**Kick-off: three-jaw pneumatic gripper, 32 mm bore size**

Machine builders and robot integrators want a small gripper that centres round workpieces, such as rings, bushes and short shafts, while it holds them from outside or in a bore. It works in clean, dry assembly cells. We plan 3,000 a year.

**Performance**
- At 6 bar each jaw grips with 137 N outward and 120 N inward, measured midway between the finger screws.
- Payload is 1.2 kg, at friction 0.1 and a safety factor of 3.
- Each jaw travels at least 3.5 mm.
- One stroke takes 10 ms without fingers, at up to four cycles a second.
- At rest each jaw bears 90 N along the gripper's axis.
- Air is 2 to 8 bar, filtered to 40 µm. Ambient is 5 to 60 °C.

**Size**
- Housing within 50 mm diameter, open jaws within a 65 mm circle, height up to 90 mm.
- Mass up to 350 g without fingers, fittings and switches.

**Customers' existing equipment**
- Robot adapter: 20 h7 spigot needing 6 mm of depth; four M3 screws on a 38 mm circle, 20° either side of the ports' plane, front and back; one 4 mm dowel on that circle, on the ports' side.
- Fingers: fit a jaw 10 mm wide with two M3 threads 6.5 mm apart, the upper 3.5 mm below the tip.
- Air: two M5 fittings.
- Size 8 cylinder switches report both end positions. Their T-slot has a 5.2 mm mouth and a 6.4 mm chamber. Leads leave towards the robot.

**Service**
- Worn seals must be changeable without taking out the jaws.

We have CNC turning, milling, grinding, sheet-metal work and an assembly room. Regular suppliers cast, forge, extrude, sinter, mould plastics and rubber, heat-treat, plate and anodise, and stock standard parts.

## Design

**What the jaws ask of the piston**

A 32 mm bore has 804 mm². At 6 bar that gives 483 N. With the 11.94 mm rod the return side gives 415 N. At 8 bar the figures are 643 and 554 N. The jaws need 3 × 137 = 411 N outward and 360 N inward, so little may be lost on the way. The stronger side therefore opens the jaws.

**1. Bell cranks turn the thrust outward**

Three levers have 12 mm arms at the rod and 10 mm arms at the jaws. I allow 21 N of seal drag, an estimate to be tested.

- Opening, each jaw is pushed with (483 − 21)/3 × 1.2 = 185 N.
- The grip acts 13 mm above the lever's push. The open foot is guided over 10.5 mm, so friction of 0.1 takes 0.1 × 2 × 13/10.5 = 0.25 of the grip. That leaves 185/1.25 = 148 N before losses in pins and lever heads.
- Closing, the foot bears over 15.5 mm, and the same sum leaves about 135 N.

Equal arms would give 154/1.25 = 123 N opening, which is too little. An 8 mm jaw arm would give only 3.2 mm of travel from the same piston stroke.

A wedge drive is the usual rival. At the same ratio and friction it pushes each jaw with 154/tan(39.8° + 5.7°) = 151 N, or 121 N after the guide. A steeper wedge could reach the rating, but for the same jaw travel it needs a longer stroke, and it needs accurate sloping faces in the rod and all three jaws.

**2. A 4.8 mm stroke that ends on the housing**

The stroke gives 4.8 × 10/12 = 4.0 mm at each jaw; play takes up to 0.2 mm. The levers swing 11.5° each side of square. Ten milliseconds means a mean piston speed of 480 mm/s, so the piston lands on the cap and on the cylinder roof. At the stops the levers carry no air thrust, only the load of stopping the jaws.

**3. One housing for cylinder, pivots and guides**

The body is one piece of 6061-T6, 45 mm across. A separate head would put a joint between the bore and the jaw guides, with its screws competing for the 6.5 mm wall that already holds T-slots and ports. An extruded bar with the slots in it would carry them up through the head and break the collar's groove.

Aluminium lets the switches sense the piston's magnet. The wall at the bore's mouth is 1.5 mm behind a slot and 1.2 mm behind the M3 threads, where 8 bar causes a mean hoop stress of 0.8 × 16.3/1.2 = 11 MPa.

**4. Jaw guides closed by a flat cover**

Each jaw is an L whose foot runs in an open slot, under a hardened cover. A T-shaped guide would need accurate undercut faces. Here the slot's floor and the head's top are both cut from above, and the 4.97 mm foot has 0.03 mm of play in the 5 mm slot.

Guided length is the scarce thing. The cover's rim stops 0.4 mm short of the closed jaw posts. The heels are mitred at 30° and reach to 1.4 mm from the axis, with 0.4 mm between neighbours. At 8 bar a jaw loaded with 183 N at its upper finger screw puts 183 × 16.5/10.5 = 288 N on heel and rim.

The heels need an unbroken floor, so the rod's head rises into a blind well 11.6 mm across. The floor is 2 mm thick there and 4 mm over the rest of the lever room, apart from the lever slots.

**5. Small contacts in hardened steel**

Levers and jaws are case-hardened 16MnCr5. A lever's 4 mm round head bears 257 N over 3 mm: 0.418 × √(86 × 210,000/2) = 1,250 MPa. The pivot takes √(214² + 257²) = 335 N, which gives 24 MPa in the 3 mm pin in double shear.

The pins are pressed along chords of the head. An acetal collar hides them and the lever slots, and keeps them in.

**6. Sealing and guiding the piston**

- A bronze bush carries the rod and a PTFE ring carries the piston, so the aluminium lands stay about 0.2 mm off the bore.
- The cylinder's mouth is 32.6 mm across until past the lower port, equal to the free seal, so the seal is not squeezed over the port's edge.
- The rod's U-ring snaps into a groove below the bush and comes out through the cylinder. The jaws stay in place.
- The rod is hardened 420 stainless steel. The piston is hard-anodised 6061-T6.

**7. Connections**

The adapter's screws pass through the cap into the body, so robot loads bypass the cap's own screws. The two M5 ports lie under one jaw, between two switch slots; the lower opens, the upper closes. Switch leads leave through three notches in the cap. The gripper has no cable of its own, and the hoses belong to the robot.

**Making 3,000 a year**

- Body: turned from bar, then milled from both ends and the side. All side work is done in one indexing fixture, so the three pivot seats share a datum. Nickel-plated.
- Base cap: 6061-T6, turned, milled, nickel-plated.
- Piston, rod and phosphor-bronze bush: turned. The rod's shank and groove are then hardened and ground.
- Cover: 42CrMo4, turned, hardened, ground underneath.
- Jaws and levers, 9,000 of each: milled, hardened, ground. The jaws' feet must stay unplated, so that nickel does not slide on nickel; the model still shows the whole jaw plated.
- Collar: injection-moulded without undercuts.
- Bought: dowels, screws, piston seal, U-ring, O-rings, guide ring and a slit ferrite-rubber magnet ring.

**Assembly and service**

1. Press the bush and the cap's dowel into the body.
2. Insert the rod from below. Slide each lever into the rod's groove and press in its pin.
3. Fit the U-ring and O-ring from below, over a sleeve on the thread.
4. Fit the piston with its rings. Hold it with a pin spanner while a key turns the rod home.
5. Snap on the collar. Lower in the greased jaws, then screw down the cover.
6. Fit the cap with its O-ring.
7. Test for leaks at 8 bar; measure grip, stroke and centring.

To change any seal, take off only the cap and piston. First take out the workpiece, shut off the air and, with hands clear of the jaws, open the vents of both check valves: they keep air in the cylinder, and at 8 bar it would push the loosened cap off with 668 N.

**Check against the brief**

| Target | Verdict |
|---|---|
| 137 N outward, 120 N inward | Not yet shown: about 141 and 127 N after all friction, but 3 and 6% to spare is too little on assumed drag and friction; to be tested |
| 1.2 kg payload | Open until the grip is proven. With 120 N per jaw between the finger screws: 360 × 0.1/3 = 12 N against 11.8 N of weight, so there is no spare beyond the safety factor; longer fingers grip less, to be tested |
| 3.5 mm jaw travel | Met: rated 3.9 ± 0.2 mm, so at least 3.7 mm |
| 10 ms, four cycles a second | To be tested, with wear |
| 90 N along the axis | Met for the pull alone: on an open jaw it puts 90 × 19/10.5 = 163 N on the rim, beside which two M3 screws clamp with about 1,300 N each, and 73 N on the heel, about 33 MPa on aluminium that yields at 275. With outward grip at 8 bar the rim takes 288 + 163 = 451 N: to be tested |
| 2 to 8 bar, 40 µm | Strength worked at 8 bar; start at 2 bar and seal life to be tested |
| 5 to 60 °C | To be tested |
| Housing 50 mm, jaws 65 mm, height 90 mm | Met: 45, 58 and 78 mm |
| 350 g | Met: 300 g calculated |
| Adapter, fingers, fittings | Met in size: recess 20 mm wide and 6 deep; M3 holes at 20° and 4 mm dowel hole on a 38 mm circle; 10 mm jaws, M3 threads 3.5 and 10 mm below the tip; M5 ports. The recess needs an H7 tolerance after plating |
| Both ends sensed | Slots fit, with 5.2 mm mouth and 6.4 mm chamber; switching points to be tested |
| Seals changed with jaws in place | Met in layout: all come out from below; hooking the 20 mm U-ring over its 18.6 mm ledge is to be tried |
| 3,000 a year | Processes suit it; not costed |

**Weak spots still open**

- Grip depends on grease. The estimate loses its margin at friction of about 0.11, and at the upper finger screw of a fully open jaw the outward grip falls slightly below 137 N. If tests fall short, the levers need a 9.5 mm jaw arm: 5% more push, with 3.8 mm of travel before play.
- The guides have no wipers, so chips and dust can enter. This limits the gripper to clean, dry cells, as in the brief.
- The thin walls at the cylinder's mouth need checking on the first bodies.

The gravest: nothing in the gripper holds the grip if air fails, and a 1.2 kg workpiece can then fall on someone. The instructions therefore call for a pilot-operated check valve with a manual vent in each of the robot's air lines, close to the M5 port. Like the hoses, these valves belong to the robot. Before release, such a pair must be tested for how long it holds the grip and what it adds to the 10 ms stroke.

design.py (build123d, millimetres) builds the pieces and their assembly, and ends with product, the parts list, where each made piece names the folder of its shop programs. Its other words: bodies: what moves as one, the first standing still; joins: how the copies of a body hold; joints: a tree, each at 0 in the pose drawn; flexible: thin and springy; stops: copies that meet at the end of a range; loops: pins that close a linkage; order: each copy with the way it comes from, and how far; show: about six seconds of the product at work; along: threaded on before the wire is fixed; carries: the load of its use; yearly: how many are made in a year; spec: the ratings, loads, sizes and flows of such a product; drives: what moves each axis; tools: tool points with their payload.

FILE: design.py
"""Three-jaw centric pneumatic gripper, 32 mm bore."""

from math import asin, atan2, cos, degrees, hypot, radians, sin, tan

from build123d import *


# Heights above the mounting face
CAP_H = 5
COLLAR_Z = 44
GUIDE_Z = 57  # floor of the jaw guides
HEAD_Z = 62
TIP_Z = 78

# Layout. Body and cap have their ports' side along their own +x
PORT_ANGLE = 30
JAW_ANGLES = (270, 30, 150)
SENSOR_ANGLES = (60, 180, 300)  # from the ports
EDGE = 0.3  # usual chamfer
FINE_EDGE = 0.2
LEAD_IN, LEAD_IN_L = 0.4, 1  # ramp that an O-ring passes over
SEAL_RAMP = 20  # degrees, where a sliding seal is pushed onto its track
PLAY = 0.06  # in sliding and centring fits; plating, or pressing the bush in, takes 0.02 to 0.04 of it
DRILL_POINT = 118
M3, M5, M6 = (3, 0.5), (5, 0.8), (6, 1)  # diameter, pitch
M3_CLEAR = 3.4
PIN_D, PIN_SEAT_D, PIN_PILOT_D = 3, 2.99, 2.9  # 3 m6 dowels, 0.002 to 0.018 tight in their reamed H7 seats
PIN_SPARE = 1  # the reamer goes so far past a pin's end

# Body
BODY_D = 45
BODY_EDGE = 0.4
HEAD_D = 41.8
BORE_D, ROOF_Z = 32, 32
MOUTH_D, MOUTH_Z = 32.6, 13.6  # wider than the bore, so that the piston seal is past the lower port before the ramp squeezes it
MOUTH_RAMP_L = (MOUTH_D - BORE_D) / 2 / tan(radians(SEAL_RAMP))
ROD_SEAL_D, ROD_SEAL_H, ROD_SEAL_Z = 20, 4, 38.3  # U-ring 12 x 20 x 4 and the roof of its groove
LEDGE_D, LEDGE_Z = 18.6, 34  # the U-ring snaps in over this ledge from the cylinder, and is hooked out that way
FUNNEL_D, FUNNEL_L = 20.4, 1.6  # leads it in
BUSH_D, BUSH_L, BUSH_PRESS = 18, 5, 0.04
BUSH_LEAD_L = 0.6
BUSH_SEAT_Z = ROD_SEAL_Z + BUSH_L
ROOM_D, ROOM_Z = 17, 53  # the room in which the levers meet the rod
WELL_D, WELL_Z = 11.6, 55  # the rod's head rises into it; blind and narrow, so that the jaws' heels have a whole, stiff floor
SNAP_GROOVE_D, SNAP_GROOVE_W, SNAP_Z = 41, 1.5, 60  # the collar's bead catches under SNAP_Z
CATCH_ANGLE = 30  # from the axis, on groove and bead: once the jaws are out, the collar pulls off by hand
SNAP_FLANK_H = (HEAD_D - SNAP_GROOVE_D) / 2 / tan(radians(CATCH_ANGLE))
SNAP_GROOVE_Z = SNAP_Z - SNAP_FLANK_H - SNAP_GROOVE_W
SENSOR_MOUTH_W, SENSOR_W = 5.2, 6.4  # T-slot for size 8 proximity switches
SENSOR_FLOOR_R, SENSOR_H = 17.8, 3.2
PORT_ZS = (11, 28)  # M5 air ports, tapped through the wall, for studs of 4 (ISO 16030): the lower opens, the upper closes
PORT_FACE_D, PORT_FACE_DEPTH = 8.5, 0.4  # flat seat for a fitting's sealing ring, 8 x 0.5, on which its hexagon stands clear
BASE_THREAD_L, BASE_DRILL_L = 7.5, 9
HEAD_THREAD_L, HEAD_DRILL_L = 6.2, 7.5
LEVER_SLOT_W, LEVER_SLOT_R, LEVER_SLOT_Z = 3.2, 8.2, 44.5  # width, centre of its round end, floor

# Base cap: the mounting face
RECESS_D, RECESS_DEPTH = 20, 6  # takes a 20 h7 centring spigot
CENTRE_MARK_D = 1
HOLE_CIRCLE_R = 19
CAP_SCREW_ANGLES = (37, 143, 217, 323)
MOUNT_ANGLES, MOUNT_D = (20, 160, 200, 340), 3.7  # M3 mounting screws pass through to the body
DOWEL_D = 4  # takes an ISO 2338 dowel, on the ports' side
FIXTURE_ANGLES, FIXTURE_D, FIXTURE_DEPTH = (90, 270), 4, 2.8
COUNTERBORE_D, COUNTERBORE_DEPTH = 6, 3.2
NOTCH_W, NOTCH_FLOOR_R, NOTCH_CORNER = 8, 16.5, 3
SPIGOT_D, SPIGOT_Z = MOUTH_D - PLAY, 9.5
CAP_GROOVE_D, CAP_GROOVE_Z = 30.2, 5.9
CORD, CORD_GROOVE_W = 1.5, 2  # both O-rings, squeezed by a fifth
CAP_RING_D = 30
CAP_PIN_ANGLE, CAP_PIN_L, CAP_PIN_PROUD = 115, 8, 3  # one dowel in the body clocks the cap, which so fits one way only
CAP_SLOT_W, CAP_SLOT_L, CAP_SLOT_DEPTH = 3.04, 3.6, 3.3  # radial, so that the spigot alone centres; plating takes 0.02
CAP_PIN_SEAT_L = CAP_PIN_L - CAP_PIN_PROUD + PIN_SPARE

# Jaws. Fully open, a foot is guided over 10.5 mm from its heel to the cover's rim: at 8 bar 290 N on each, 130 MPa under the heel.
JAW_R = 16.6  # axis to the post's inner face, closed
JAW_W, POST_T = 10, 8
JAW_H = TIP_Z - GUIDE_Z
GUIDE_W = JAW_W + PLAY
FOOT_PLAY = 0.03  # between floor and cover
FOOT_L, FOOT_H = 15.2, HEAD_Z - GUIDE_Z - FOOT_PLAY
HEEL_W, HEEL_MITRE = 4, 30  # mitred, so that the three feet reach almost to the axis
HEEL_L = (JAW_W - HEEL_W) / 2 * tan(radians(HEEL_MITRE))
FOOT_ROOT = 0.5
TIP_EDGE, POST_EDGE = 0.5, 0.2
FINGER_HOLE_DROP, FINGER_HOLE_PITCH = 3.5, 6.5  # two M3 threads for a finger
FINGER_HOLE_ZS = (JAW_H - FINGER_HOLE_DROP, JAW_H - FINGER_HOLE_DROP - FINGER_HOLE_PITCH)
POCKET_L, POCKET_DEPTH, POCKET_CORNER = 5.8, 3.5, 1.3  # for the lever's upper head
GREASE_X, GREASE_W, GREASE_L, GREASE_DEPTH = -11.2, 2.5, 7, 0.2  # a grease pocket across the sole and the foot's top

# Levers: their arms stand square to their travel at mid-stroke. At 6 bar, with 21 N of seal drag and friction of 0.1 in pins, heads
# and guides, the ratio of 12 to 10 gives each jaw 141 to 147 N opening and 127 to 130 N closing between its finger holes.
PIVOT_R, PIVOT_Z, ROD_ARM, JAW_ARM = 16.5, 48.2, 12, 10
PISTON_STROKE = 4.8
JAW_STROKE = PISTON_STROKE * JAW_ARM / ROD_ARM
LEVER_T, LEVER_HUB_R, LEVER_HEAD_D, LEVER_BORE_D = 3, 3.3, 4, 3.03
LEVER_HEADS = ((0, JAW_ARM), (-ROD_ARM, 0))
LEVER_END_W, LEVER_FILLET = 2.2, 2.5  # an arm tapers to this width at its head's centre
HUB_SHIFT = 1  # outward from the pivot: the hub of a lever turned over strikes the slot's floor, and the pin won't enter
PIN_L = 16  # ISO 8734 hardened dowel, too long to leave either cheek while the collar is on
PIN_FLAT_W = 5  # the pin ends flush with this flat, on which the press's ram stops
PIN_HOLE_L = 21.5  # breaks out on the far side, for a punch
ROD_GROOVE_W = LEVER_HEAD_D + PLAY  # ground
POCKET_W = LEVER_HEAD_D + 0.1  # hardened as milled
SWING = degrees(asin(PISTON_STROKE / 2 / ROD_ARM))  # to each side of mid-stroke
POCKET_X = PIVOT_R - JAW_STROKE / 2 - JAW_R

# Piston, from the face that rests on the cap. Guide ring and rod bush carry it, so that its lands stay off the bore.
PISTON_D = BORE_D - 0.5
PISTON_H = ROOF_Z - SPIGOT_Z - PISTON_STROKE
BOSS_D, BOSS_H, HUB_D = 12, 3.5, 24
SKIRT_H, CROWN_D, CROWN_H = 12.1, 30.4, 16.5  # above the skirt it stands back from the upper port
PISTON_GROOVE_D = 24
SEAL_GROOVE_H, PISTON_GROOVE_W = 4.8, 3.15  # the magnet's like groove begins at the skirt's top
PISTON_RING_W = 3  # seal and magnet
SEAL_SQUEEZE, SEAL_WAIST = 0.3, 1.6
GUIDE_RING_W, GUIDE_RING_T = 2.4, 1.5
GUIDE_GROOVE_H, GUIDE_GROOVE_W = 8.75, 2.5
GUIDE_GROOVE_D = BORE_D - 0.1 - 2 * GUIDE_RING_T  # the coats take half of this play
PISTON_GROOVES = ((PISTON_GROOVE_D, SKIRT_H, PISTON_GROOVE_W), (PISTON_GROOVE_D, SEAL_GROOVE_H, PISTON_GROOVE_W),
                  (GUIDE_GROOVE_D, GUIDE_GROOVE_H, GUIDE_GROOVE_W))  # magnet, seal, guide ring
RING_SLIT = 1  # in magnet and guide ring
SOCKET_DEPTH, JOINT_RING_SEAT_D = 4, 8.4  # the rod's pilot, and the O-ring under its shoulder
STUD_CLEAR_D, PISTON_THREAD_L = 6.6, 10.2
SPANNER_HOLE_R, SPANNER_HOLE_D, SPANNER_HOLE_DEPTH = 9, 3, 3

# Rod, from its shoulder
ROD_BORE_D = 12
ROD_D = ROD_BORE_D - PLAY
ROD_Z = SPIGOT_Z + PISTON_H - SOCKET_DEPTH
SHOULDER_D = 10.8  # the U-ring goes on from this end, back first, and never meets the levers' groove
ROD_RAMP_L = (ROD_D - SHOULDER_D) / 2 / tan(radians(SEAL_RAMP))
NECK_D, ROD_HEAD_D, ROD_HEAD_H, ROD_FILLET = 4.5, 11, 2, 0.5
NECK_H = PIVOT_Z - PISTON_STROKE / 2 - ROD_GROOVE_W / 2 - ROD_Z
ROD_L = NECK_H + ROD_GROOVE_W + ROD_HEAD_H
STUD_L, STUD_PLAIN_L, STUD_EDGE = 13.3, 3, 0.7
KEY_AF, KEY_DEPTH, KEY_DRILL_L = 3, 3, 4  # hexagon socket in the stud's end

# Cover
COVER_D, COVER_T, COVER_EDGE = 32.4, 3, 1
COVER_UNDER_EDGE = 0.1  # small, since this rim holds the jaws down
COVER_SCREW_X, COVER_SCREW_Y = 9.5, 7.5  # along and beside each jaw
COUNTERSINK_D = 6.6
CROSS_ANGLES = (0, 0, 15, 0, 25, 25)

# Collar
COLLAR_H = HEAD_Z - COLLAR_Z
COLLAR_BORE_D = HEAD_D + 0.2
COLLAR_ROUND = 1.1
DRAFT = 0.75
COLLAR_NOTCH_W, COLLAR_NOTCH_DEPTH, COLLAR_NOTCH_CORNER = 10.4, 5.2, 0.5
COLLAR_KEY_R, COLLAR_KEY_W, COLLAR_KEY_H = 20.4, 2.9, 2.8  # a key in each lever slot clocks the collar
BEAD_D, BEAD_LAND, BEAD_RAMP = 41.4, 0.3, 1
BEAD_H = SNAP_Z - COLLAR_Z - 0.4  # top of its crest: it meets the groove's flank after 0.05 of lift
BEAD_BACK_H = (COLLAR_BORE_D - BEAD_D) / 2 / tan(radians(CATCH_ANGLE))

# Screws
SCREW_L, SCREW_HEAD_D = 8, 5.5
SOCKET_HEAD_H, SOCKET_AF, SOCKET_KEY_DEPTH = 3, 2.5, 1.65  # ISO 4762 M3
SOCKET_ANGLES = (40, 0, 25, 15)
FLAT_HEAD_H, CROSS_L, CROSS_W, CROSS_DEPTH = 1.65, 3.2, 0.9, 1.8  # ISO 7046 M3, recess H1
CROSS_CONE_D = 2
COVER_SCREW_Z = HEAD_Z + COVER_T - (COUNTERSINK_D - M3[0]) / 2 + FLAT_HEAD_H


def turned(x, y, angle):
    """The point x, y, turned about the axis."""
    a = radians(angle)
    return x * cos(a) - y * sin(a), x * sin(a) + y * cos(a)


def on_hole_circle(angles):
    return [turned(HOLE_CIRCLE_R, 0, a) for a in angles]


def point_length(d):
    return d / 2 / tan(radians(DRILL_POINT / 2))


COVER_SCREWS = [turned(COVER_SCREW_X, side * COVER_SCREW_Y, a - PORT_ANGLE) for a in JAW_ANGLES for side in (-1, 1)]
CAP_PIN = turned(HOLE_CIRCLE_R, 0, CAP_PIN_ANGLE)


def half_section(*corners):
    """A sketch through (radius, height) corners, to be revolved about z."""
    with BuildSketch(Plane.XZ) as section:
        with BuildLine():
            Polyline(*corners, close=True)
        make_face()
    return section.sketch


def blind_hole(d, depth, pilot_d=None, pilot_depth=None, pointed=True):
    """The room of a hole along -z: chamfered mouth, full size and, if it is tapped or reamed, the drilled hole beyond."""
    pilot_d, pilot_depth = pilot_d or d, pilot_depth or depth
    tip = pilot_depth + (point_length(pilot_d) if pointed else 0)
    pilot = [(pilot_d / 2, -depth), (pilot_d / 2, -pilot_depth)] if pilot_d < d else []
    with BuildPart() as hole:
        revolve(half_section((0, 0), (d / 2 + EDGE, 0), (d / 2, -EDGE), (d / 2, -depth), *pilot, (0, -tip)), Axis.Z)
    return hole.part


def tapped_hole(thread, depth, drilled):
    d, pitch = thread
    return blind_hole(d, depth, d - pitch, drilled)


def make_body():
    r, head_r = BODY_D / 2, HEAD_D / 2
    with BuildPart() as guide:  # the room of one jaw guide, with the lever slot in its floor
        with BuildSketch(Plane.YZ):
            Polygon((0, GUIDE_Z), (GUIDE_W / 2, GUIDE_Z), (GUIDE_W / 2, HEAD_Z - EDGE), (GUIDE_W / 2 + EDGE, HEAD_Z), (0, HEAD_Z), align=None)
            mirror(about=Plane.YZ)
        extrude(amount=r)
        with BuildSketch(Plane.XY.offset(LEVER_SLOT_Z)):
            SlotCenterPoint((r, 0), (LEVER_SLOT_R, 0), LEVER_SLOT_W)
        extrude(amount=GUIDE_Z - LEVER_SLOT_Z)
    with BuildPart() as sensor_slot:  # the room of one T-slot; it runs out under the collar
        for width, height in ((SENSOR_W, SENSOR_H), (SENSOR_MOUTH_W, r - SENSOR_FLOOR_R + 1)):
            with BuildSketch(Plane.YZ.offset(SENSOR_FLOOR_R)):
                with Locations((0, COLLAR_Z / 2)):
                    SlotCenterToCenter(COLLAR_Z, width, rotation=90)
            extrude(amount=height)
    with BuildPart() as pin_seat:  # the room of one pivot pin, along a chord of the head
        entry = Plane((PIVOT_R, PIN_L / 2, PIVOT_Z), x_dir=(1, 0, 0), z_dir=(0, 1, 0))
        with BuildSketch(entry):
            SlotCenterPoint((r - PIVOT_R, 0), (0, 0), PIN_FLAT_W)
        extrude(amount=head_r - PIN_L / 2)
        with Locations(entry):
            add(blind_hole(PIN_SEAT_D, PIN_L + PIN_SPARE, PIN_PILOT_D, PIN_HOLE_L))
    with BuildPart() as body:
        revolve(half_section(
            (0, CAP_H), (r - BODY_EDGE, CAP_H), (r, CAP_H + BODY_EDGE), (r, COLLAR_Z), (head_r, COLLAR_Z),
            (head_r, SNAP_GROOVE_Z), (SNAP_GROOVE_D / 2, SNAP_GROOVE_Z), (SNAP_GROOVE_D / 2, SNAP_Z - SNAP_FLANK_H), (head_r, SNAP_Z),
            (head_r, HEAD_Z - FINE_EDGE), (head_r - FINE_EDGE, HEAD_Z), (0, HEAD_Z)), Axis.Z)
        # mouth, cylinder, rod seal's groove, bush seat, the levers' room and the well for the rod's head
        revolve(half_section(
            (0, CAP_H), (MOUTH_D / 2 + LEAD_IN, CAP_H), (MOUTH_D / 2, CAP_H + LEAD_IN_L), (MOUTH_D / 2, MOUTH_Z),
            (BORE_D / 2, MOUTH_Z + MOUTH_RAMP_L), (BORE_D / 2, ROOF_Z),
            (FUNNEL_D / 2, ROOF_Z), (LEDGE_D / 2, ROOF_Z + FUNNEL_L), (LEDGE_D / 2, LEDGE_Z), (ROD_SEAL_D / 2, LEDGE_Z), (ROD_SEAL_D / 2, ROD_SEAL_Z),
            (BUSH_D / 2 + EDGE, ROD_SEAL_Z), (BUSH_D / 2, ROD_SEAL_Z + EDGE), (BUSH_D / 2, BUSH_SEAT_Z),
            (ROOM_D / 2, BUSH_SEAT_Z), (ROOM_D / 2, ROOM_Z), (WELL_D / 2, ROOM_Z), (WELL_D / 2, WELL_Z), (0, WELL_Z)), Axis.Z, mode=Mode.SUBTRACT)
        with PolarLocations(0, 3):
            add(guide.part, mode=Mode.SUBTRACT)
            add(pin_seat.part, mode=Mode.SUBTRACT)
        with PolarLocations(0, 3, start_angle=SENSOR_ANGLES[0]):
            add(sensor_slot.part, mode=Mode.SUBTRACT)
        with Locations(Plane.XY.offset(HEAD_Z)), Locations(*COVER_SCREWS):
            add(tapped_hole(M3, HEAD_THREAD_L, HEAD_DRILL_L), mode=Mode.SUBTRACT)
        with Locations(Plane.XY.offset(CAP_H)), Locations(*on_hole_circle(CAP_SCREW_ANGLES + MOUNT_ANGLES)):
            add(tapped_hole(M3, BASE_THREAD_L, BASE_DRILL_L), rotation=(180, 0, 0), mode=Mode.SUBTRACT)
        with Locations((*CAP_PIN, CAP_H)):
            add(blind_hole(PIN_SEAT_D, CAP_PIN_SEAT_L, PIN_PILOT_D, BASE_DRILL_L), rotation=(180, 0, 0), mode=Mode.SUBTRACT)
        with Locations(Plane.YZ.offset(r - PORT_FACE_DEPTH)), Locations(*[(0, z) for z in PORT_ZS]):
            Cylinder(PORT_FACE_D / 2, 2 * PORT_FACE_DEPTH, align=(Align.CENTER, Align.CENTER, Align.MIN), mode=Mode.SUBTRACT)
            CounterSinkHole(M5[0] / 2, M5[0] / 2 + EDGE, r - BORE_D / 2, 90)
    return body.part


def make_base_cap():
    r, spigot_r = BODY_D / 2, SPIGOT_D / 2
    face_down = Rot(180, 0, 0)
    with BuildPart() as cap:
        with BuildSketch():
            Circle(r)
            with PolarLocations(r, 3, start_angle=SENSOR_ANGLES[0]):
                RectangleRounded(2 * (r - NOTCH_FLOOR_R), NOTCH_W, NOTCH_CORNER, mode=Mode.SUBTRACT)
        extrude(amount=CAP_H)
        chamfer(cap.edges().group_by(Axis.Z)[0], EDGE)
        revolve(half_section(
            (0, CAP_H), (spigot_r, CAP_H), (spigot_r, CAP_GROOVE_Z), (CAP_GROOVE_D / 2, CAP_GROOVE_Z),
            (CAP_GROOVE_D / 2, CAP_GROOVE_Z + CORD_GROOVE_W), (spigot_r, CAP_GROOVE_Z + CORD_GROOVE_W),
            (spigot_r, SPIGOT_Z - EDGE), (spigot_r - EDGE, SPIGOT_Z), (0, SPIGOT_Z)), Axis.Z)
        with BuildSketch(Plane.XY.offset(CAP_H)), Locations(CAP_PIN):
            SlotOverall(CAP_SLOT_L, CAP_SLOT_W, rotation=CAP_PIN_ANGLE)
        extrude(amount=-CAP_SLOT_DEPTH, mode=Mode.SUBTRACT)
        with Locations(face_down):
            add(blind_hole(RECESS_D, RECESS_DEPTH, pointed=False), mode=Mode.SUBTRACT)
            add(blind_hole(CENTRE_MARK_D, RECESS_DEPTH), mode=Mode.SUBTRACT)
        with Locations(*on_hole_circle(CAP_SCREW_ANGLES)), Locations(face_down):
            CounterBoreHole(M3_CLEAR / 2, COUNTERBORE_D / 2, COUNTERBORE_DEPTH)
        with Locations(*on_hole_circle(MOUNT_ANGLES)):
            Hole(MOUNT_D / 2)
        with Locations((HOLE_CIRCLE_R, 0)), Locations(face_down):
            CounterSinkHole(DOWEL_D / 2, DOWEL_D / 2 + EDGE, counter_sink_angle=90)
        with Locations(*on_hole_circle(FIXTURE_ANGLES)), Locations(face_down):
            add(blind_hole(FIXTURE_D, FIXTURE_DEPTH), mode=Mode.SUBTRACT)
    return cap.part


def make_jaw():
    half_w = JAW_W / 2
    with BuildPart() as jaw:
        with BuildSketch(Plane.XZ) as side:
            Polygon((-FOOT_L, 0), (POST_T, 0), (POST_T, JAW_H), (0, JAW_H), (0, FOOT_H), (-FOOT_L, FOOT_H), align=None)
            fillet(side.vertices().sort_by_distance((0, FOOT_H))[0], FOOT_ROOT)
        extrude(amount=half_w, both=True)
        chamfer(jaw.edges().group_by(Axis.Z)[-1], TIP_EDGE)
        # the plan: mitred heel, and the post's outer edges broken
        with BuildSketch():
            Polygon((-FOOT_L, 0), (POST_T, 0), (POST_T, half_w - POST_EDGE), (POST_T - POST_EDGE, half_w),
                    (HEEL_L - FOOT_L, half_w), (-FOOT_L, HEEL_W / 2), align=None)
            mirror(about=Plane.XZ)
        extrude(amount=JAW_H, mode=Mode.INTERSECT)
        # its inner edges, down to the root
        with BuildSketch(Plane.XY.offset(FOOT_H + FOOT_ROOT)):
            Polygon((0, half_w - POST_EDGE), (POST_EDGE, half_w), (0, half_w), align=None)
            mirror(about=Plane.XZ)
        extrude(amount=JAW_H, mode=Mode.SUBTRACT)
        with BuildSketch():
            with Locations((POCKET_X, 0)):
                RectangleRounded(POCKET_W, POCKET_L, POCKET_CORNER)
        extrude(amount=POCKET_DEPTH, mode=Mode.SUBTRACT)
        chamfer(jaw.edges().group_by(Axis.Z)[0], FINE_EDGE)
        with BuildSketch(Plane.XY, Plane.XY.offset(FOOT_H - GREASE_DEPTH)), Locations((GREASE_X, 0)):
            SlotOverall(GREASE_L, GREASE_W, rotation=90)
        extrude(amount=GREASE_DEPTH, mode=Mode.SUBTRACT)
        for face, half in ((Plane.YZ.offset(POST_T), Rot()), (Plane.YZ, Rot(180, 0, 0))):
            with Locations(face), Locations(*[(0, z) for z in FINGER_HOLE_ZS]), Locations(half):
                CounterSinkHole(M3[0] / 2, M3[0] / 2 + EDGE, POST_T, 90)
    return jaw.part


def lever_taper(length):
    """The corners of an arm along x from the hub's centre, whose sides touch the hub."""
    end_r = LEVER_END_W / 2
    lean = asin((LEVER_HUB_R - end_r) / length)
    x, y = sin(lean), cos(lean)
    return [(LEVER_HUB_R * x, -LEVER_HUB_R * y), (length + end_r * x, -end_r * y), (length + end_r * x, end_r * y), (LEVER_HUB_R * x, LEVER_HUB_R * y)]


def make_lever():
    """Flat on xy about its pivot, at mid-stroke: the rod's arm along -x, the jaw's along +y."""
    with BuildPart() as lever:
        with BuildSketch() as outline:
            with Locations((HUB_SHIFT, 0)):
                Circle(LEVER_HUB_R)
            for x, y in LEVER_HEADS:
                length = hypot(x - HUB_SHIFT, y)
                with Locations(Pos(HUB_SHIFT, 0) * Rot(0, 0, degrees(atan2(y, x - HUB_SHIFT)))):
                    Polygon(*lever_taper(length), align=None)
                    with Locations(Pos(length, 0) * Rot(0, 0, 180)):
                        Circle(LEVER_HEAD_D / 2)
            fillet([v for v in outline.vertices() if hypot(v.X - HUB_SHIFT, v.Y) > LEVER_HUB_R + 0.1], LEVER_FILLET)
        extrude(amount=LEVER_T)
        Hole(LEVER_BORE_D / 2)
    return lever.part


def make_piston():
    r, crown_r = PISTON_D / 2, CROWN_D / 2
    floor = PISTON_H - SOCKET_DEPTH
    with BuildPart() as piston:
        revolve(half_section(
            (M6[0] / 2 + EDGE, 0), (BOSS_D / 2 - EDGE, 0), (BOSS_D / 2, EDGE), (BOSS_D / 2, BOSS_H),
            (r - EDGE, BOSS_H), (r, BOSS_H + EDGE), (r, SKIRT_H), (crown_r, SKIRT_H), (crown_r, CROWN_H - EDGE), (crown_r - EDGE, CROWN_H),
            (HUB_D / 2, CROWN_H), (HUB_D / 2, PISTON_H - EDGE), (HUB_D / 2 - EDGE, PISTON_H),
            (ROD_BORE_D / 2 + EDGE, PISTON_H), (ROD_BORE_D / 2, PISTON_H - EDGE), (ROD_BORE_D / 2, floor),
            (JOINT_RING_SEAT_D / 2 + EDGE, floor), (JOINT_RING_SEAT_D / 2, floor - EDGE), (JOINT_RING_SEAT_D / 2, floor - CORD_GROOVE_W),
            (STUD_CLEAR_D / 2, floor - CORD_GROOVE_W), (STUD_CLEAR_D / 2, PISTON_THREAD_L), (M6[0] / 2, PISTON_THREAD_L), (M6[0] / 2, EDGE)), Axis.Z)
        for floor_d, low, width in PISTON_GROOVES:
            revolve(half_section((floor_d / 2, low), (r, low), (r, low + width), (floor_d / 2, low + width)), Axis.Z, mode=Mode.SUBTRACT)
        with Locations(Pos(0, 0, BOSS_H) * Rot(180, 0, 0)), PolarLocations(SPANNER_HOLE_R, 2):
            add(blind_hole(SPANNER_HOLE_D, SPANNER_HOLE_DEPTH), mode=Mode.SUBTRACT)
    return piston.part


def make_rod():
    r, head_r, stud_r = ROD_D / 2, ROD_HEAD_D / 2, M6[0] / 2
    under_head = NECK_H + ROD_GROOVE_W
    with BuildPart() as rod:
        revolve(half_section(
            (0, -STUD_L), (stud_r - STUD_EDGE, -STUD_L), (stud_r, STUD_EDGE - STUD_L), (stud_r, 0), (SHOULDER_D / 2, 0), (r, ROD_RAMP_L),
            (r, NECK_H - EDGE), (r - EDGE, NECK_H), (NECK_D / 2, NECK_H), (NECK_D / 2, under_head),
            (head_r - EDGE, under_head), (head_r, under_head + EDGE), (head_r, ROD_L - EDGE), (head_r - EDGE, ROD_L), (0, ROD_L)), Axis.Z)
        roots = rod.edges().filter_by(GeomType.CIRCLE).filter_by_position(Axis.Z, -EDGE, ROD_L).filter_by(lambda e: e.radius < stud_r + EDGE)
        fillet(roots, ROD_FILLET)
        with Locations(Pos(0, 0, -STUD_L) * Rot(180, 0, 0)):
            add(blind_hole(KEY_AF, KEY_DRILL_L), mode=Mode.SUBTRACT)
        with BuildSketch(Plane.XY.offset(-STUD_L)):
            RegularPolygon((KEY_AF + PLAY) / 2, 6, major_radius=False)
        extrude(amount=KEY_DEPTH, mode=Mode.SUBTRACT)
    return rod.part


def make_rod_bush():
    inner, outer = ROD_BORE_D / 2, (BUSH_D + BUSH_PRESS) / 2
    with BuildPart() as bush:
        revolve(half_section(
            (inner + EDGE, 0), (outer - FINE_EDGE, 0), (outer, FINE_EDGE), (outer, BUSH_L - BUSH_LEAD_L), (outer - FINE_EDGE, BUSH_L),
            (inner + FINE_EDGE, BUSH_L), (inner, BUSH_L - FINE_EDGE), (inner, EDGE)), Axis.Z)
    return bush.part


def make_cover():
    with BuildPart() as cover:
        with BuildSketch():
            Circle(COVER_D / 2)
        extrude(amount=COVER_T)
        chamfer(cover.edges().group_by(Axis.Z)[-1], COVER_EDGE)
        chamfer(cover.edges().group_by(Axis.Z)[0], COVER_UNDER_EDGE)
        with Locations(Plane.XY.offset(COVER_T)), Locations(*COVER_SCREWS):
            CounterSinkHole(M3_CLEAR / 2, COUNTERSINK_D / 2, counter_sink_angle=90)
    return cover.part


def collar_inside():
    """The collar's inner wall from its foot up to the bead's crest, as (radius, height)."""
    bore_r, ramp_h = COLLAR_BORE_D / 2, BEAD_H - BEAD_LAND - BEAD_RAMP
    return [(bore_r + ramp_h * tan(radians(DRAFT)), 0), (bore_r, ramp_h), (BEAD_D / 2, BEAD_H - BEAD_LAND), (BEAD_D / 2, BEAD_H)]


def collar_notch():
    """The room that one jaw passes through."""
    floor, low = COLLAR_H - COLLAR_NOTCH_DEPTH, COLLAR_NOTCH_W / 2
    high = low + COLLAR_NOTCH_DEPTH * tan(radians(DRAFT))
    with BuildPart() as notch:
        with BuildSketch(Plane.YZ.offset(JAW_R)) as outline:
            Polygon((-low, floor), (low, floor), (high, COLLAR_H), (-high, COLLAR_H), align=None)
            fillet(outline.vertices().group_by(Axis.Y)[0], COLLAR_NOTCH_CORNER)
        extrude(amount=POST_T)
    return notch.part


def make_collar():
    top_r, bore_r = BODY_D / 2 - COLLAR_H * tan(radians(DRAFT)), COLLAR_BORE_D / 2
    key_top, key_back = COLLAR_H - COLLAR_NOTCH_DEPTH, (bore_r + top_r) / 2
    with BuildPart() as key:  # its ramp leads it into the slot
        with BuildSketch(Plane.XZ):
            Polygon((key_back, key_top - COLLAR_KEY_H), (key_back, key_top), (COLLAR_KEY_R, key_top), (COLLAR_KEY_R, key_top - COLLAR_KEY_H / 2), align=None)
        extrude(amount=COLLAR_KEY_W / 2, both=True)
    with BuildPart() as collar:
        revolve(half_section(*collar_inside(), (bore_r, BEAD_H + BEAD_BACK_H), (bore_r, COLLAR_H), (top_r, COLLAR_H), (BODY_D / 2, 0)), Axis.Z)
        fillet(collar.edges().group_by(Axis.Z)[-1].sort_by(SortBy.RADIUS)[-1], COLLAR_ROUND)
        with PolarLocations(0, 3):
            add(collar_notch(), mode=Mode.SUBTRACT)
            add(key.part)
    return collar.part


def make_pin(length):
    with BuildPart() as pin:
        Cylinder(PIN_D / 2, length, align=(Align.CENTER, Align.CENTER, Align.MIN))
        chamfer(pin.edges().filter_by(GeomType.CIRCLE), EDGE)
    return pin.part


def make_cap_screw():
    with BuildPart() as screw:
        revolve(half_section(
            (0, -SCREW_L), (M3[0] / 2 - EDGE, -SCREW_L), (M3[0] / 2, EDGE - SCREW_L), (M3[0] / 2, 0), (SCREW_HEAD_D / 2, 0),
            (SCREW_HEAD_D / 2, SOCKET_HEAD_H), (0, SOCKET_HEAD_H)), Axis.Z)
        fillet(screw.edges().group_by(Axis.Z)[-1], EDGE)
        with BuildSketch(Plane.XY.offset(SOCKET_HEAD_H)):
            RegularPolygon(SOCKET_AF / 2, 6, major_radius=False)
        extrude(amount=-SOCKET_KEY_DEPTH, mode=Mode.SUBTRACT)
        with Locations((0, 0, SOCKET_HEAD_H)):  # the socket's sunk mouth and conical floor
            add(blind_hole(SOCKET_AF - PLAY, SOCKET_KEY_DEPTH), mode=Mode.SUBTRACT)
    return screw.part


def make_cover_screw():
    shank_r, head_r = M3[0] / 2, SCREW_HEAD_D / 2
    with BuildPart() as screw:
        revolve(half_section(
            (0, -SCREW_L), (shank_r - EDGE, -SCREW_L), (shank_r, EDGE - SCREW_L), (shank_r, -FLAT_HEAD_H),
            (head_r, head_r - shank_r - FLAT_HEAD_H), (head_r, 0), (0, 0)), Axis.Z)
        for wing in (Plane.XZ, Plane.YZ):
            with BuildSketch(wing):
                Polygon((-CROSS_L / 2, 0), (-CROSS_W / 2, -CROSS_DEPTH), (CROSS_W / 2, -CROSS_DEPTH), (CROSS_L / 2, 0), align=None)
            extrude(amount=CROSS_W / 2, both=True, mode=Mode.SUBTRACT)
        revolve(half_section((0, 0), (CROSS_CONE_D / 2, 0), (0, -CROSS_DEPTH)), Axis.Z, mode=Mode.SUBTRACT)
    return screw.part


def make_o_ring(bore):
    with BuildPart() as ring:
        Torus((bore + CORD) / 2, CORD / 2)
    return ring.part


def make_piston_seal():
    """Double-acting compact seal, drawn free: two beads and a springy waist."""
    inner, outer = PISTON_GROOVE_D / 2 - SEAL_SQUEEZE, BORE_D / 2 + SEAL_SQUEEZE
    with BuildPart() as seal:
        with BuildSketch(Plane.XZ):
            with Locations((inner + SEAL_WAIST / 2, 0), (outer - SEAL_WAIST / 2, 0)):
                SlotOverall(PISTON_RING_W, SEAL_WAIST, rotation=90)
            with Locations(((inner + outer) / 2, 0)):
                Rectangle(outer - inner - SEAL_WAIST, SEAL_WAIST)
        revolve(axis=Axis.Z)
    return seal.part


def make_rod_seal():
    """U-ring, drawn free: its back at z = 0, its two lips spread toward the cylinder."""
    inner, outer = ROD_BORE_D / 2, ROD_SEAL_D / 2
    middle, lip = (inner + outer) / 2, (outer - inner) / 2
    with BuildPart() as seal:
        revolve(half_section(
            (inner, 0), (outer, 0), (outer + SEAL_SQUEEZE, -ROD_SEAL_H * 2 / 3), (outer, -ROD_SEAL_H), (outer - lip / 2, -ROD_SEAL_H),
            (middle, -ROD_SEAL_H / 2), (inner + lip / 2, -ROD_SEAL_H), (inner, -ROD_SEAL_H), (inner - SEAL_SQUEEZE, -ROD_SEAL_H * 2 / 3)), Axis.Z)
    return seal.part


def slit_ring(outer_d, inner_d, width):
    """Magnet or guide ring, slit so that it opens over the piston's lands."""
    with BuildPart() as ring:
        with BuildSketch():
            Circle(outer_d / 2)
            Circle(inner_d / 2, mode=Mode.SUBTRACT)
            Rectangle(outer_d, RING_SLIT, align=(Align.MAX, Align.CENTER), mode=Mode.SUBTRACT)
        extrude(amount=width / 2, both=True)
    return ring.part


def make_magnet_ring():
    return slit_ring(CROWN_D, PISTON_GROOVE_D, PISTON_RING_W)


def make_guide_ring():
    return slit_ring(GUIDE_GROOVE_D + 2 * GUIDE_RING_T, GUIDE_GROOVE_D, GUIDE_RING_W)


if __name__ == "__main__":
    jaw, lever, pivot_pin = make_jaw(), make_lever(), make_pin(PIN_L)
    cap_screw, cover_screw = make_cap_screw(), make_cover_screw()
    ports = Rot(0, 0, PORT_ANGLE)
    stations = [Rot(0, 0, a) for a in JAW_ANGLES]
    assembly = Compound(children=[
        ports * make_body(),  # Body-1
        ports * make_base_cap(),  # Base cap-1
        ports * Pos(0, 0, COLLAR_Z) * make_collar(),  # Collar-1
        ports * Pos(0, 0, HEAD_Z) * make_cover(),  # Cover-1
        Pos(0, 0, SPIGOT_Z) * make_piston(),  # Piston-1
        Pos(0, 0, ROD_Z) * make_rod(),  # Rod-1
        Pos(0, 0, ROD_SEAL_Z) * make_rod_bush(),  # Rod bush-1
        Pos(0, 0, ROD_SEAL_Z) * make_rod_seal(),  # Rod seal-1
        Pos(0, 0, SPIGOT_Z + SEAL_GROOVE_H + PISTON_GROOVE_W / 2) * make_piston_seal(),  # Piston seal-1
        Pos(0, 0, SPIGOT_Z + SKIRT_H + PISTON_GROOVE_W / 2) * make_magnet_ring(),  # Magnet ring-1
        Pos(0, 0, SPIGOT_Z + GUIDE_GROOVE_H + GUIDE_GROOVE_W / 2) * make_guide_ring(),  # Guide ring-1
        Pos(0, 0, ROD_Z - CORD_GROOVE_W / 2) * make_o_ring(M6[0]),  # Rod O-ring-1
        Pos(0, 0, CAP_GROOVE_Z + CORD_GROOVE_W / 2) * make_o_ring(CAP_RING_D),  # Cap O-ring-1
        ports * Pos(*CAP_PIN, CAP_H - CAP_PIN_PROUD) * make_pin(CAP_PIN_L),  # Cap pin-1
        *[s * Pos(JAW_R, 0, GUIDE_Z + FOOT_PLAY / 2) * jaw for s in stations],  # Jaw
        *[s * Pos(PIVOT_R, LEVER_T / 2, PIVOT_Z) * Rot(90, 0, SWING) * lever for s in stations],  # Lever
        *[s * Pos(PIVOT_R, PIN_L / 2, PIVOT_Z) * Rot(90, 0, 0) * pivot_pin for s in stations],  # Pivot pin
        *[ports * Pos(x, y, COVER_SCREW_Z) * Rot(0, 0, a - PORT_ANGLE) * cover_screw for (x, y), a in zip(COVER_SCREWS, CROSS_ANGLES)],  # Cover screw
        *[ports * Pos(x, y, COUNTERBORE_DEPTH) * Rot(180, 0, a) * cap_screw for (x, y), a in zip(on_hole_circle(CAP_SCREW_ANGLES), SOCKET_ANGLES)],  # Cap screw
    ])


def at(angle, r, z=0, beside=0):
    """A point or direction in the upright plane at that angle."""
    return [*turned(r, beside, angle), z]


def copies(piece, count):
    return [f"{piece}-{n}" for n in range(1, count + 1)]


JAWS = list(enumerate(JAW_ANGLES, 1))
ABOVE, BELOW = [0, 0, 1], [0, 0, -1]
THRUST, PEAK_THRUST = 483, 643  # N opening, at 6 and at 8 bar; a drive has one rating, and closing gives 415 and 554
GRIP, PEAK_GRIP = 137, 183  # N on each jaw, opening, at 6 and at 8 bar
STROKE_SECONDS = 0.01
FITTING_BORE = 2  # of an M5 push-in fitting

product = {
    "name": "Three-jaw pneumatic gripper, 32 mm bore",
    "yearly": 3000,
    "pieces": {
        "Body": {"folder": "body", "material": "aluminium 6061-T6", "finish": "matt nickel"},
        "Base cap": {"folder": "base_cap", "material": "aluminium 6061-T6", "finish": "matt nickel"},
        "Collar": {"folder": "collar", "material": "acetal (POM)", "finish": "#0b6cb5 plastic"},
        "Cover": {"folder": "cover", "material": "alloy steel 42CrMo4", "finish": "nickel"},
        "Jaw": {"folder": "jaw", "material": "case-hardening steel 16MnCr5", "finish": "nickel"},
        "Lever": {"folder": "lever", "material": "case-hardening steel 16MnCr5", "finish": "blackened steel"},
        "Piston": {"folder": "piston", "material": "aluminium 6061-T6", "finish": "anodised aluminium",
                   "threads": [{"male": False, "d": M6[0], "pitch": M6[1], "from": [0, 0, PISTON_THREAD_L], "to": [0, 0, 0]}]},
        "Rod": {"folder": "rod", "material": "stainless steel 420", "finish": "stainless steel",
                "threads": [{"male": True, "d": M6[0], "pitch": M6[1], "from": [0, 0, -STUD_PLAIN_L], "to": [0, 0, -STUD_L]}]},
        "Rod bush": {"folder": "rod_bush", "material": "phosphor bronze", "finish": "bronze"},
        "Pivot pin": {"bought": f"ISO8734 {PIN_D}x{PIN_L} hardened dowel pin", "material": "bearing steel 100Cr6", "finish": "steel", "grams": 0.7},
        "Cap pin": {"bought": "ISO2338 3x8", "finish": "stainless steel"},
        "Cap screw": {"bought": "ISO4762 M3x8", "finish": "stainless steel"},
        "Cover screw": {"bought": "ISO7046 M3x8 countersunk screw, cross recess H1", "material": "stainless steel 304", "finish": "stainless steel", "grams": 0.5,
                        "threads": [{"male": True, "d": M3[0], "pitch": M3[1], "from": [0, 0, -FLAT_HEAD_H], "to": [0, 0, -SCREW_L]}]},
        "Piston seal": {"bought": "double-acting pneumatic piston seal 32 x 24 x 3, NBR, 12 bar", "material": "rubber NBR", "finish": "black rubber", "grams": 1.1},
        "Rod seal": {"bought": "pneumatic rod lip seal (U-ring) 12 x 20 x 4, NBR, 12 bar", "material": "rubber NBR", "finish": "black rubber", "grams": 0.9},
        "Guide ring": {"bought": "slit piston guide ring 32 x 29 x 2.4, filled PTFE", "material": "PTFE", "finish": "dark grey plastic", "grams": 0.8, "flexible": True},
        "Cap O-ring": {"bought": "ORING 29x1.5", "material": "rubber NBR", "finish": "black rubber"},
        "Rod O-ring": {"bought": "ORING 6x1.5", "material": "rubber NBR", "finish": "black rubber"},
        "Magnet ring": {"bought": "slit piston magnet 30.4 x 24 x 3, ferrite bonded in NBR, magnetised axially", "material": "rubber NBR", "finish": "#4a3b35 plastic", "grams": 3},
    },
    "bodies": {
        "housing": ["Body-1"],
        "piston": ["Piston-1", "Rod-1", "Piston seal-1", "Guide ring-1", "Magnet ring-1", "Rod O-ring-1"],
        **{f"lever {n}": [f"Lever-{n}"] for n, _ in JAWS},
        **{f"jaw {n}": [f"Jaw-{n}"] for n, _ in JAWS},
    },
    "joins": [
        ["Rod bush-1", "Body-1", "press"],
        *[[pin, "Body-1", "press"] for pin in copies("Pivot pin", 3)],  # the collar also shuts them in
        ["Cap pin-1", "Body-1", "press"],  # by a cupped ram that stops on the base face
        ["Collar-1", "Body-1", "snap"],  # the jaws lie over its notches and also shut it in
        # "glue" is removable thread locker: the rod is screwed home with 2 N m, the cover's screws with 0.8, the cap's with 1
        ["Rod-1", "Piston-1", "glue"],
        *[[screw, "Body-1", "glue"] for screw in copies("Cover screw", 6) + copies("Cap screw", 4)],
    ],
    "joints": [
        {"name": "piston", "type": "slide", "on": "housing", "moves": "piston", "at": [0, 0, ROOF_Z], "axis": ABOVE, "range": [0, PISTON_STROKE]},
        *[{"name": f"lever {n}", "type": "hinge", "on": "housing", "moves": f"lever {n}", "at": at(a, PIVOT_R, PIVOT_Z), "axis": at(a, 0, beside=1),
           "range": [0, 2 * SWING]} for n, a in JAWS],
        *[{"name": f"jaw {n}", "type": "slide", "on": "housing", "moves": f"jaw {n}", "at": at(a, JAW_R, GUIDE_Z + FOOT_H / 2), "axis": at(a, 1),
           "range": [0, JAW_STROKE]} for n, a in JAWS],
    ],
    # Each lever's inner head slides in the rod's groove, and its upper head in the jaw's pocket.
    "loops": [
        *[{"between": ["piston", f"lever {n}"], "type": "slot", "at": at(a, PIVOT_R - ROD_ARM * cos(radians(SWING)), PIVOT_Z - PISTON_STROKE / 2),
           "axis": at(a, 0, beside=1), "along": at(a, 1)} for n, a in JAWS],
        *[{"between": [f"jaw {n}", f"lever {n}"], "type": "slot", "at": at(a, PIVOT_R - JAW_STROKE / 2, PIVOT_Z + JAW_ARM * cos(radians(SWING))),
           "axis": at(a, 0, beside=1), "along": ABOVE} for n, a in JAWS],
    ],
    "stops": [{"joint": "piston", "at": 0, "between": ["Piston-1", "Base cap-1"]}, {"joint": "piston", "at": PISTON_STROKE, "between": ["Piston-1", "Body-1"]}],
    # Supply: air at 2 to 8 bar from the robot's 5/2 valve to the two M5 ports. The gripper has no electric part and no cable;
    # the user's proximity switches slide into the T-slots and sense the piston's magnet.
    "drives": [{"joint": "piston", "by": ["Body-1", "Piston-1"], "rated": THRUST, "peak": PEAK_THRUST, "speed": PISTON_STROKE / STROKE_SECONDS, "brake": False}],
    "tools": [{"on": "Jaw-1", "at": at(JAW_ANGLES[0], JAW_R, TIP_Z - FINGER_HOLE_DROP), "payload_kg": 1.2}],
    "order": [
        {"put": ["Body-1"]},
        {"put": ["Rod bush-1"], "from": BELOW, "travel": 42},
        {"put": ["Cap pin-1"], "from": BELOW, "travel": 8},
        {"put": ["Rod-1"], "from": BELOW, "travel": 50},
        # each lever slides in along its slot, and dips over the floor's end into the rod's groove
        *[{"put": [f"Lever-{n}"], "path": [at(a, 1.8), at(a, 1, 0.9), at(a, 20)]} for n, a in JAWS],
        *[{"put": [f"Pivot pin-{n}"], "from": at(a, 0, beside=1), "travel": 26} for n, a in JAWS],
        # rod seal and O-ring go over a sleeve on the thread; to change any seal, only cap and piston come off
        {"put": ["Rod seal-1"], "from": BELOW, "travel": 38},
        {"put": ["Rod O-ring-1"], "from": BELOW, "travel": 22},
        {"group": "piston", "steps": [
            {"put": ["Piston-1"]},
            {"put": ["Guide ring-1"], "from": ABOVE, "travel": 12},
            {"put": ["Piston seal-1"], "from": BELOW, "travel": 12},
            {"put": ["Magnet ring-1"], "from": ABOVE, "travel": 10}]},
        {"put": ["@piston"], "from": BELOW, "travel": 28},  # a pin spanner holds it, and a key through it turns the rod home
        {"put": ["Collar-1"], "from": ABOVE, "travel": 24},
        {"put": copies("Jaw", 3), "from": ABOVE, "travel": 12},
        {"put": ["Cover-1"], "from": ABOVE, "travel": 22},
        {"put": copies("Cover screw", 6), "from": ABOVE, "travel": 26},
        {"group": "cap", "steps": [{"put": ["Base cap-1"]}, {"put": ["Cap O-ring-1"], "from": ABOVE, "travel": 8}]},
        {"put": ["@cap"], "from": BELOW, "travel": 12},
        {"put": copies("Cap screw", 4), "from": BELOW, "travel": 16},
    ],
    "show": [{"move": {"piston": to}, "seconds": seconds} for to, seconds in
             ((PISTON_STROKE, 1), (0, 1), (0, 0.8), (PISTON_STROKE, 0.8), (0, 0.8), (PISTON_STROKE, 0.4), (0, 0.4), (PISTON_STROKE, 0.4), (0, 0.4))],
    "carries": [{"on": [jaw_copy], "newtons": 90} for jaw_copy in copies("Jaw", 3)],
    "spec": {
        "size": [None, None, TIP_Z],
        "grams": 300,  # without fingers, fittings and switches
        "mates": [["Body-1", "M5"], ["Base cap-1", "PCD 38"], ["Jaw-1", "M3"]],
        # the one thrust does all three at once
        "work": [{"drive": "piston", "by": "fluid", "out": f"jaw {n}", "travel": JAW_STROKE, "newtons": GRIP, "rated": THRUST} for n, _ in JAWS],
        "loads": [{"in": "Body-1", "bar": 8}, {"joint": "piston", "newtons": PEAK_THRUST},
                  *[{"on": f"Jaw-{n}", "newtons": PEAK_GRIP, "way": at(a, -1), "at": at(a, JAW_R + POST_T, TIP_Z - FINGER_HOLE_DROP)} for n, a in JAWS]],
        "flows": [{"of": "air", "bar": 8, "in": at(PORT_ANGLE, (BODY_D + BORE_D) / 4, port_z),
                   "out": at(PORT_ANGLE, -(BORE_D + HUB_D) / 4, chamber_z), "bore": FITTING_BORE}
                  for port_z, chamber_z in zip(PORT_ZS, (SPIGOT_Z + BOSS_H / 2, ROOF_Z - PISTON_STROKE / 2))],
    },
}
